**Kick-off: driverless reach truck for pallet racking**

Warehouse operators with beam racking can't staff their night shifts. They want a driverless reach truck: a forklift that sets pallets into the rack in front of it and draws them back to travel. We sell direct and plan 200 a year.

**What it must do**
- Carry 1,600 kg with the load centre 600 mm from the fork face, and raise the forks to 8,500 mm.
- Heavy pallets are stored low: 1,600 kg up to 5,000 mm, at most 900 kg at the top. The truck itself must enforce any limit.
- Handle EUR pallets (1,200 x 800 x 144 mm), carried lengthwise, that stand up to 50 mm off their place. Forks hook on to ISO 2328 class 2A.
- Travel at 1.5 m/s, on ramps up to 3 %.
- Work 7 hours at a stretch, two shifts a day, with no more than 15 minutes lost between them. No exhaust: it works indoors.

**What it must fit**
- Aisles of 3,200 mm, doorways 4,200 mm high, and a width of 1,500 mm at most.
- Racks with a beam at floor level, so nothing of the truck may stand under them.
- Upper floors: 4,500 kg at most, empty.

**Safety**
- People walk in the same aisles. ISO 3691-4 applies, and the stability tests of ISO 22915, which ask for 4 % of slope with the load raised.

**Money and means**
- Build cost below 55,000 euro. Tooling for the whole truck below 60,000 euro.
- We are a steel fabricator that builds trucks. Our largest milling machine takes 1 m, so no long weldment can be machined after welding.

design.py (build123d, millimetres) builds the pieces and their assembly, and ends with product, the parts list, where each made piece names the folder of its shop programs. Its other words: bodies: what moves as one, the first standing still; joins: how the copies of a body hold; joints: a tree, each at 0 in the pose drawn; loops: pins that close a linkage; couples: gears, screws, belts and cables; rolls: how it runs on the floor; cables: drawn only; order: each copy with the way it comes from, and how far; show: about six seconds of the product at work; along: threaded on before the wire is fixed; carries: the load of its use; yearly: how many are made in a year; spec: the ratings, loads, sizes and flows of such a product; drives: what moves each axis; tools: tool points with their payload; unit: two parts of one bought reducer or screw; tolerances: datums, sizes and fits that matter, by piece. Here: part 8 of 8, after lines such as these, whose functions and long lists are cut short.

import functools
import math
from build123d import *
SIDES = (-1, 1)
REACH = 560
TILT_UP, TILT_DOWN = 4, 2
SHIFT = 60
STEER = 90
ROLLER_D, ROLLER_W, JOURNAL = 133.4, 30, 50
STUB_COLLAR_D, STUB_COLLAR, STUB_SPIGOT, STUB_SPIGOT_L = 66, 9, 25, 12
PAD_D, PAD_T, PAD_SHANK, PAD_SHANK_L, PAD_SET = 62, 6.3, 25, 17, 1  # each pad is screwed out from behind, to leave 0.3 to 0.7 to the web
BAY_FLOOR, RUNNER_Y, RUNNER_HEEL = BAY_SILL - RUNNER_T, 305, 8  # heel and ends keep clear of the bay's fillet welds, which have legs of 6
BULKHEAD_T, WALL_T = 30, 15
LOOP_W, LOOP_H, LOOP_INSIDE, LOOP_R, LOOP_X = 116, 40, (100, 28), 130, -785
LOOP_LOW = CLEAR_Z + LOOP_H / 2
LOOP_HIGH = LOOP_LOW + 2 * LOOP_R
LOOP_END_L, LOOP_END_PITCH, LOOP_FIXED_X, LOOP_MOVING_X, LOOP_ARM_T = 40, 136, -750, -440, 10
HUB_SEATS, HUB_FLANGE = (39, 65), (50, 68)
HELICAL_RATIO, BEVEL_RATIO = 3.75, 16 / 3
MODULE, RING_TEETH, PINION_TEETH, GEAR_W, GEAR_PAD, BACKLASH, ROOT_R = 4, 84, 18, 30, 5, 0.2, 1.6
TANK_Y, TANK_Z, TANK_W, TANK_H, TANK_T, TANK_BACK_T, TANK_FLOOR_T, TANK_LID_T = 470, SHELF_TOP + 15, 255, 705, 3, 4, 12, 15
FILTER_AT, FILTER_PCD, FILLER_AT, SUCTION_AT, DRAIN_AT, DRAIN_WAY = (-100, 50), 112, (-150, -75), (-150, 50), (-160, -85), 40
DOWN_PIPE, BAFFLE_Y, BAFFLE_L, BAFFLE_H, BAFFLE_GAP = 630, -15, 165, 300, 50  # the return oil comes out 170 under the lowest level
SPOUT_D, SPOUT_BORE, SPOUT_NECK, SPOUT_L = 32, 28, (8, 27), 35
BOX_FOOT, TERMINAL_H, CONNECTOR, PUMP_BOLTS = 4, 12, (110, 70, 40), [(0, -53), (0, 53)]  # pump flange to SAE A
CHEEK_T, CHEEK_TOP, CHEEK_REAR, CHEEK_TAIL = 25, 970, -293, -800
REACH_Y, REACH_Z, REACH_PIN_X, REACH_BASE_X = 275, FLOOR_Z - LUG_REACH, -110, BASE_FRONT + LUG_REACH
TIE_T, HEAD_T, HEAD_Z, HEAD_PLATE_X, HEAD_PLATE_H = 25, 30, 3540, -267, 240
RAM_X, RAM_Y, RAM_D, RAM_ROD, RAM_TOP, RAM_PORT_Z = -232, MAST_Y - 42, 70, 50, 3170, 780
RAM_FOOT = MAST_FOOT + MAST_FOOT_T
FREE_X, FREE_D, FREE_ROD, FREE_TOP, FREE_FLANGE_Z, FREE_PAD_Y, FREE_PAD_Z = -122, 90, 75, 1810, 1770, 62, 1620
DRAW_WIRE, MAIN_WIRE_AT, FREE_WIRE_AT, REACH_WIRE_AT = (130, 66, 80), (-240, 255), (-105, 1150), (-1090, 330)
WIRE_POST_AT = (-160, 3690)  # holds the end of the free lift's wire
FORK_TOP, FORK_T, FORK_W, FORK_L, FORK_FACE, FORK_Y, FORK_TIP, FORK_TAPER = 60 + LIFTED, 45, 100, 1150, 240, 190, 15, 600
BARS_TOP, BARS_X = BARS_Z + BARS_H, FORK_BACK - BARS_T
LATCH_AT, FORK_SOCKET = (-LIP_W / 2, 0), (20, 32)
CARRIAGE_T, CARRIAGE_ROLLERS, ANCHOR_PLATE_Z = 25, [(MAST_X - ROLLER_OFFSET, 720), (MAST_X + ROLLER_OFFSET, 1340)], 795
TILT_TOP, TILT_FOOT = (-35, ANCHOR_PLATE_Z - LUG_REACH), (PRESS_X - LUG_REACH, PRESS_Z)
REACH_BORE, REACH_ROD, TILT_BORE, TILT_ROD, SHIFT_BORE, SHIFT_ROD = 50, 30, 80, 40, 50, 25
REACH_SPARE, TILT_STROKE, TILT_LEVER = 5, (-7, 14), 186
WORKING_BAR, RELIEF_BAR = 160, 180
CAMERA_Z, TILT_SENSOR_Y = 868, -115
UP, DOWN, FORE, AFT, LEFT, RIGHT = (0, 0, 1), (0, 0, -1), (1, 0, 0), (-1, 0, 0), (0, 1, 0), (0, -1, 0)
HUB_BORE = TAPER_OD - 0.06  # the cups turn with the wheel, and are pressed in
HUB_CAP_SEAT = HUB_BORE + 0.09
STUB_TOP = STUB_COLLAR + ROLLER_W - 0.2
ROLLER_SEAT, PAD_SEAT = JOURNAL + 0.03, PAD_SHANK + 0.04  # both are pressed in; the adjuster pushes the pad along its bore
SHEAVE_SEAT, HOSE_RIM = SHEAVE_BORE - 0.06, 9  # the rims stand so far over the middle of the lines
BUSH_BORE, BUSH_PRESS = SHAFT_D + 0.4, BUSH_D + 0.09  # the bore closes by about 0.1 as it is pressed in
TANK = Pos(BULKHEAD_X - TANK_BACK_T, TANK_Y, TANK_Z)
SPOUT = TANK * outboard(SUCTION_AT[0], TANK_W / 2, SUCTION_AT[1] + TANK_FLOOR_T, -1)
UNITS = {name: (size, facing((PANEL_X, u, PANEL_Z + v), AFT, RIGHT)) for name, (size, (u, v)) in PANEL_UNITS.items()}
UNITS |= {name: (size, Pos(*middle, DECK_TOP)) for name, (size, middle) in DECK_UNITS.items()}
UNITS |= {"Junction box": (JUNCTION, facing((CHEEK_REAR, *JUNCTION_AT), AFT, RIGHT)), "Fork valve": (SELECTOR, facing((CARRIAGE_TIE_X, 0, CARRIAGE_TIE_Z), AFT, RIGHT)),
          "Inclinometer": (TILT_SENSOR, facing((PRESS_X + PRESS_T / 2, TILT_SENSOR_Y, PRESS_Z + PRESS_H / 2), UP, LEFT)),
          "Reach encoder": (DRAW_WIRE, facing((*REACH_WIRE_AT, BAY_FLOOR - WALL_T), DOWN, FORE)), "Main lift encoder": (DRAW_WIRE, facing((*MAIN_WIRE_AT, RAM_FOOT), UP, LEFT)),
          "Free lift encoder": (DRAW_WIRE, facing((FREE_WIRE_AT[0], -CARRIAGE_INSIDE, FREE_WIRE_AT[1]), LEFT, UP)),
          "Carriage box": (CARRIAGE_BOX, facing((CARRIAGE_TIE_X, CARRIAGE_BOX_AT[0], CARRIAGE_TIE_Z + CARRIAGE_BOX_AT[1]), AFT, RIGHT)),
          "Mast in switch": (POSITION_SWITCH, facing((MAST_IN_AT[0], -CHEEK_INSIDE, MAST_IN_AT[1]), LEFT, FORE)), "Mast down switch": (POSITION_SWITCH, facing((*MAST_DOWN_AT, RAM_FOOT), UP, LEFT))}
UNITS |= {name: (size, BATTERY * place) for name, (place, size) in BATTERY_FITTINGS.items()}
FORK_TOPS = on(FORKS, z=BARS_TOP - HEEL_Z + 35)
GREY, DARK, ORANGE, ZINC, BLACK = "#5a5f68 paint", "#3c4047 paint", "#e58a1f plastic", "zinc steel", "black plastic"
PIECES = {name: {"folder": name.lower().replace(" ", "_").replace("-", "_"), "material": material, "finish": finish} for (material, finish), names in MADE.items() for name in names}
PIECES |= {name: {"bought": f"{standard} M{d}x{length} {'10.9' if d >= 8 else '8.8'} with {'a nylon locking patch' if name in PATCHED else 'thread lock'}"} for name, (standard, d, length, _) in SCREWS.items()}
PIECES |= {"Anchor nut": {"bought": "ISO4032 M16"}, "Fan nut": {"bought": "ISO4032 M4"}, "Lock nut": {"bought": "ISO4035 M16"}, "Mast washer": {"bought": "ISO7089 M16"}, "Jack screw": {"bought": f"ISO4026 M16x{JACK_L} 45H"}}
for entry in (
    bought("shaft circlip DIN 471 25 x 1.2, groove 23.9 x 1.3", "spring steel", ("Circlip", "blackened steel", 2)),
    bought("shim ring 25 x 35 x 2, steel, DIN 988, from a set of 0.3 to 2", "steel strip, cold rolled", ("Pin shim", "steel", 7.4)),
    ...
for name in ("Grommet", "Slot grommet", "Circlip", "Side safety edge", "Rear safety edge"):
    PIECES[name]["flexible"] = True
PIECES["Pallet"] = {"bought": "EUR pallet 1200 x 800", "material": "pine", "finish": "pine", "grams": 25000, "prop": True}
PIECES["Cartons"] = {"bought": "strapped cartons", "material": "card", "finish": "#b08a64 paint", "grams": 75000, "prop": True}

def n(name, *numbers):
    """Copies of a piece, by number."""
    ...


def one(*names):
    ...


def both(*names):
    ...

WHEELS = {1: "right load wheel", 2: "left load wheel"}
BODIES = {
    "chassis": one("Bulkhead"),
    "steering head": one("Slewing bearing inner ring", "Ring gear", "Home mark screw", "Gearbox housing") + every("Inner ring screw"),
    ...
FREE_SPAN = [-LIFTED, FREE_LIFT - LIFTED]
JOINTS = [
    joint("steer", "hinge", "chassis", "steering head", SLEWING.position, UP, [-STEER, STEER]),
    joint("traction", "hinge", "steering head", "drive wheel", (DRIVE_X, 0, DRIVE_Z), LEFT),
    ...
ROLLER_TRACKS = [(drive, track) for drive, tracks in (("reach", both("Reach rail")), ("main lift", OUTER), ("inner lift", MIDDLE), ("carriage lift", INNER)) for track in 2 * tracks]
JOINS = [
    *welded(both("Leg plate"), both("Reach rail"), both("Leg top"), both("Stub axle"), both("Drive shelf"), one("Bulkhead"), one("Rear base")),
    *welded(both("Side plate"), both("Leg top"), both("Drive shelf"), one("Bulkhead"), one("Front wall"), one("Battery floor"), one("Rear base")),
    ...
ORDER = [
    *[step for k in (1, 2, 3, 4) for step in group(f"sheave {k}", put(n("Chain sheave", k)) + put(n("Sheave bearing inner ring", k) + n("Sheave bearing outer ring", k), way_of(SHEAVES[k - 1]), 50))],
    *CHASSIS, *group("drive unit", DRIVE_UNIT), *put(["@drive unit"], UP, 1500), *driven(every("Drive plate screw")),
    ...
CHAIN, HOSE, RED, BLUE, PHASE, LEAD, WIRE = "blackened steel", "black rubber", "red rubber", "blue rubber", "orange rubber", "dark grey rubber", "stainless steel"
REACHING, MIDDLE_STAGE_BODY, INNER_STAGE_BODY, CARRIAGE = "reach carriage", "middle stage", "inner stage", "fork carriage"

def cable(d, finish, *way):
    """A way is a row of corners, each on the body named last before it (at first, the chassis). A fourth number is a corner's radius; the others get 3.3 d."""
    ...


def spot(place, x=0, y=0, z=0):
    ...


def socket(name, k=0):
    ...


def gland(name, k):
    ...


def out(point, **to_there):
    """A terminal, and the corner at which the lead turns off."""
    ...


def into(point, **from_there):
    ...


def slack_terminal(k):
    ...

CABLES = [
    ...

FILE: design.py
    cable(5, LEAD, CARRIAGE, *out(gland("Carriage box", 4), z=1040), (-32, 114, 1020), *into(slack_terminal(3), z=980)),
    cable(5, LEAD, CARRIAGE, *out(gland("Carriage box", 5), z=1050), (socket("Free lift encoder").X, -100, 1050), *into(socket("Free lift encoder"), y=-100)),
    cable(5, LEAD, CARRIAGE, *out(gland("Carriage box", 6), z=1020), *into(slack_terminal(2), z=980)),
    *[cable(4, LEAD, "forks", *out(spot(place, *FORK_SOCKET, TERMINAL_H), z=1050), (140, spot(place, *FORK_SOCKET).Y, 1050), (140, s * 95, 1050), (140, s * 95, CAMERA_Z - 55),
            *into(Vector(BARS_X + 17, s * 55, CAMERA_Z - 55), y=s * 95)) for s, place in zip(SIDES, FORK_TOPS)],
    # The straight runs of the energy chain, drawn as the edges of its two sides
    *[cable(8, BLACK, *run) for y in (4 - LOOP_W / 2, LOOP_W / 2 - 4) for z in (4 - LOOP_H / 2, LOOP_H / 2 - 4) for run in (
        [(LOOP_FIXED_X - LOOP_END_L / 2, y, LOOP_LOW + z), "energy chain", (LOOP_X, y, LOOP_LOW + z)],
        ["energy chain", (LOOP_X, y, LOOP_HIGH + z), REACHING, (LOOP_MOVING_X - LOOP_END_L / 2, y, LOOP_HIGH + z)])],
    # Draw wires
    cable(1.5, WIRE, spot(UNITS["Reach encoder"][1], DRAW_WIRE[0] / 2 - 16, 0, 40), REACHING, (CHEEK_REAR, REACH_WIRE_AT[1], BAY_FLOOR - WALL_T - 40)),
    cable(1.5, WIRE, REACHING, (HEAD_PLATE_X - 3, MAIN_WIRE_AT[1] - 25, RAM_FOOT + DRAW_WIRE[2] - TERMINAL_H), MIDDLE_STAGE_BODY, (HEAD_PLATE_X - 3, MAIN_WIRE_AT[1] - 25, HEAD_Z - HEAD_PLATE_H)),
    cable(1.5, WIRE, CARRIAGE, (FREE_WIRE_AT[0], WIRE_POST_AT[0], FREE_WIRE_AT[1] + DRAW_WIRE[0] / 2 - 16), INNER_STAGE_BODY, (FREE_WIRE_AT[0], WIRE_POST_AT[0], WIRE_POST_AT[1] - 2)),
]


def area(d):
    return math.pi * d * d / 4


def close_fits(d, *points):
    """Press seats are held to a band of 0.03, from a third to the whole of their interference."""
    return {"features": [{"at": point, "d": d, "size": [-0.015, 0.015]} for point in points]}


def hydraulic(axis, cylinder, size, speed):
    """Rated at the working pressure, and at its peak when the relief valve opens."""
    rated, peak = (round(size * bar / 10, -2) for bar in (WORKING_BAR, RELIEF_BAR))
    return {"joint": axis, "by": one(f"{cylinder} barrel", f"{cylinder} rod"), "rated": rated, "peak": peak, "speed": speed, "brake": True}


product = {
    "name": "Autonomous reach truck, 1.6 t",
    "yearly": 200,
    "pieces": PIECES,
    "bodies": BODIES,
    "joins": JOINS,
    "joints": JOINTS,
    "loops": [
        {"between": ["reach rod", "reach carriage"], "at": (REACH_PIN_X, REACH_Y, REACH_Z), "axis": LEFT},
        {"between": ["tilt rod", "tilt frame"], "at": (TILT_FOOT[0], 0, TILT_FOOT[1]), "axis": LEFT},
    ],
    "couples": [
        *[{"follows": f"roller {k}", "drive": drive, "between": n("Roller outer ring", k) + [track], "friction": True} for k, (drive, track) in enumerate(ROLLER_TRACKS, 1)],
        {"follows": "steering pinion", "drive": "steer", "ratio": -RING_TEETH / PINION_TEETH, "between": one("Steering pinion", "Ring gear")},
        {"follows": "layshaft", "drive": "traction", "ratio": -BEVEL_RATIO, "between": one("Gearbox layshaft", "Gearbox output"), "unit": True},
        {"follows": "traction rotor", "drive": "layshaft", "ratio": -HELICAL_RATIO, "between": one("Gearbox input", "Gearbox layshaft"), "unit": True},
        {"follows": "inner lift", "drive": "main lift", "ratio": 1, "cable": True},
        {"follows": "carriage lift", "drive": "free lift", "ratio": 2, "cable": True},
        {"follows": "energy chain", "drive": "reach", "ratio": 0.5, "cable": True},
    ],
    "rolls": {"along": FORE, "wheels": [["traction", "Drive wheel tyre-1"], *[[body, f"Load wheel tyre-{k}"] for k, body in WHEELS.items()]], "driven_by": "traction"},
    "drives": [
        {"joint": "traction", "by": one("Traction motor stator", "Traction motor rotor"), "rated": 650, "peak": 1500, "speed": 505, "brake": True},  # 1.5 m/s
        {"joint": "steer", "by": one("Steering motor", "Steering motor shaft"), "rated": 420, "peak": 880, "speed": 45},  # through the motor's own reducer, 50:1, and the ring gear
        hydraulic("reach", "Reach cylinder", area(REACH_BORE) - area(REACH_ROD), 200),
        hydraulic("main lift", "Main ram", 2 * area(RAM_ROD), 175),
        hydraulic("free lift", "Free ram", area(FREE_ROD), 175),
        hydraulic("tilt", "Tilt cylinder", area(TILT_BORE) * TILT_LEVER / 1000, 2),
        hydraulic("side shift", "Shift cylinder", area(SHIFT_BORE) - area(SHIFT_ROD), 50),
    ],
    "tools": [{"on": "Fork-1", "at": (FORK_FACE + 600, -FORK_Y, FORK_TOP), "payload_kg": 1600}],
    "carries": [{"on": both("Fork"), "newtons": 15700}],
    "tolerances": {
        "Wheel hub": close_fits(HUB_BORE, (0, 0, HUB_SEATS[0] - 8), (0, 0, HUB_SEATS[1] + 8)),
        "Hub cap": close_fits(HUB_CAP_SEAT, (0, 0, -4)),
        "Roller stub": {"features": close_fits(ROLLER_SEAT, (0, 0, STUB_COLLAR + ROLLER_W / 4))["features"] + close_fits(PAD_SHANK, (0, 0, STUB_TOP - PAD_SHANK_L / 2))["features"]},
        "Thrust pad": close_fits(PAD_SEAT, (0, 0, PAD_SHANK_L / 2)),
        "Chain sheave": close_fits(SHEAVE_SEAT, (0, 0, ROLLER_W / 2)),
        "Pivot bush": close_fits(BUSH_PRESS, (0, 0, CARRIAGE_T / 4), (0, 0, 3 * CARRIAGE_T / 4)),
    },
    "cables": CABLES,
    "order": ORDER,
    "show": [
        {"move": {"reach": -REACH, "tilt": TILT_UP}, "seconds": 1},
        {"move": {"traction": 300}, "seconds": 1},
        {"move": {"free lift": FREE_SPAN[1] / 2}, "seconds": 1},
        {"move": {"main lift": 1500}, "seconds": 1},
        {"move": {"reach": 0, "tilt": 0, "side shift": SHIFT}, "seconds": 1},
        {"move": {"main lift": 0, "free lift": 0, "side shift": 0, "steer": STEER}, "seconds": 1.5},
    ],
    "spec": {
        "grams": 3900000,
        "volts": 51.2, "watts": 2000, "run_hours": 7,  # the mean over a shift
        "flows": [{"of": "oil", "bar": 0.2, "in": tuple(spot(TANK, *FILTER_AT, TANK_H - DOWN_PIPE - 20)), "out": tuple(spot(SPOUT, z=SPOUT_L - 5)), "bore": 26}],  # through the tank; the rest runs in hoses and bought units
    },
}
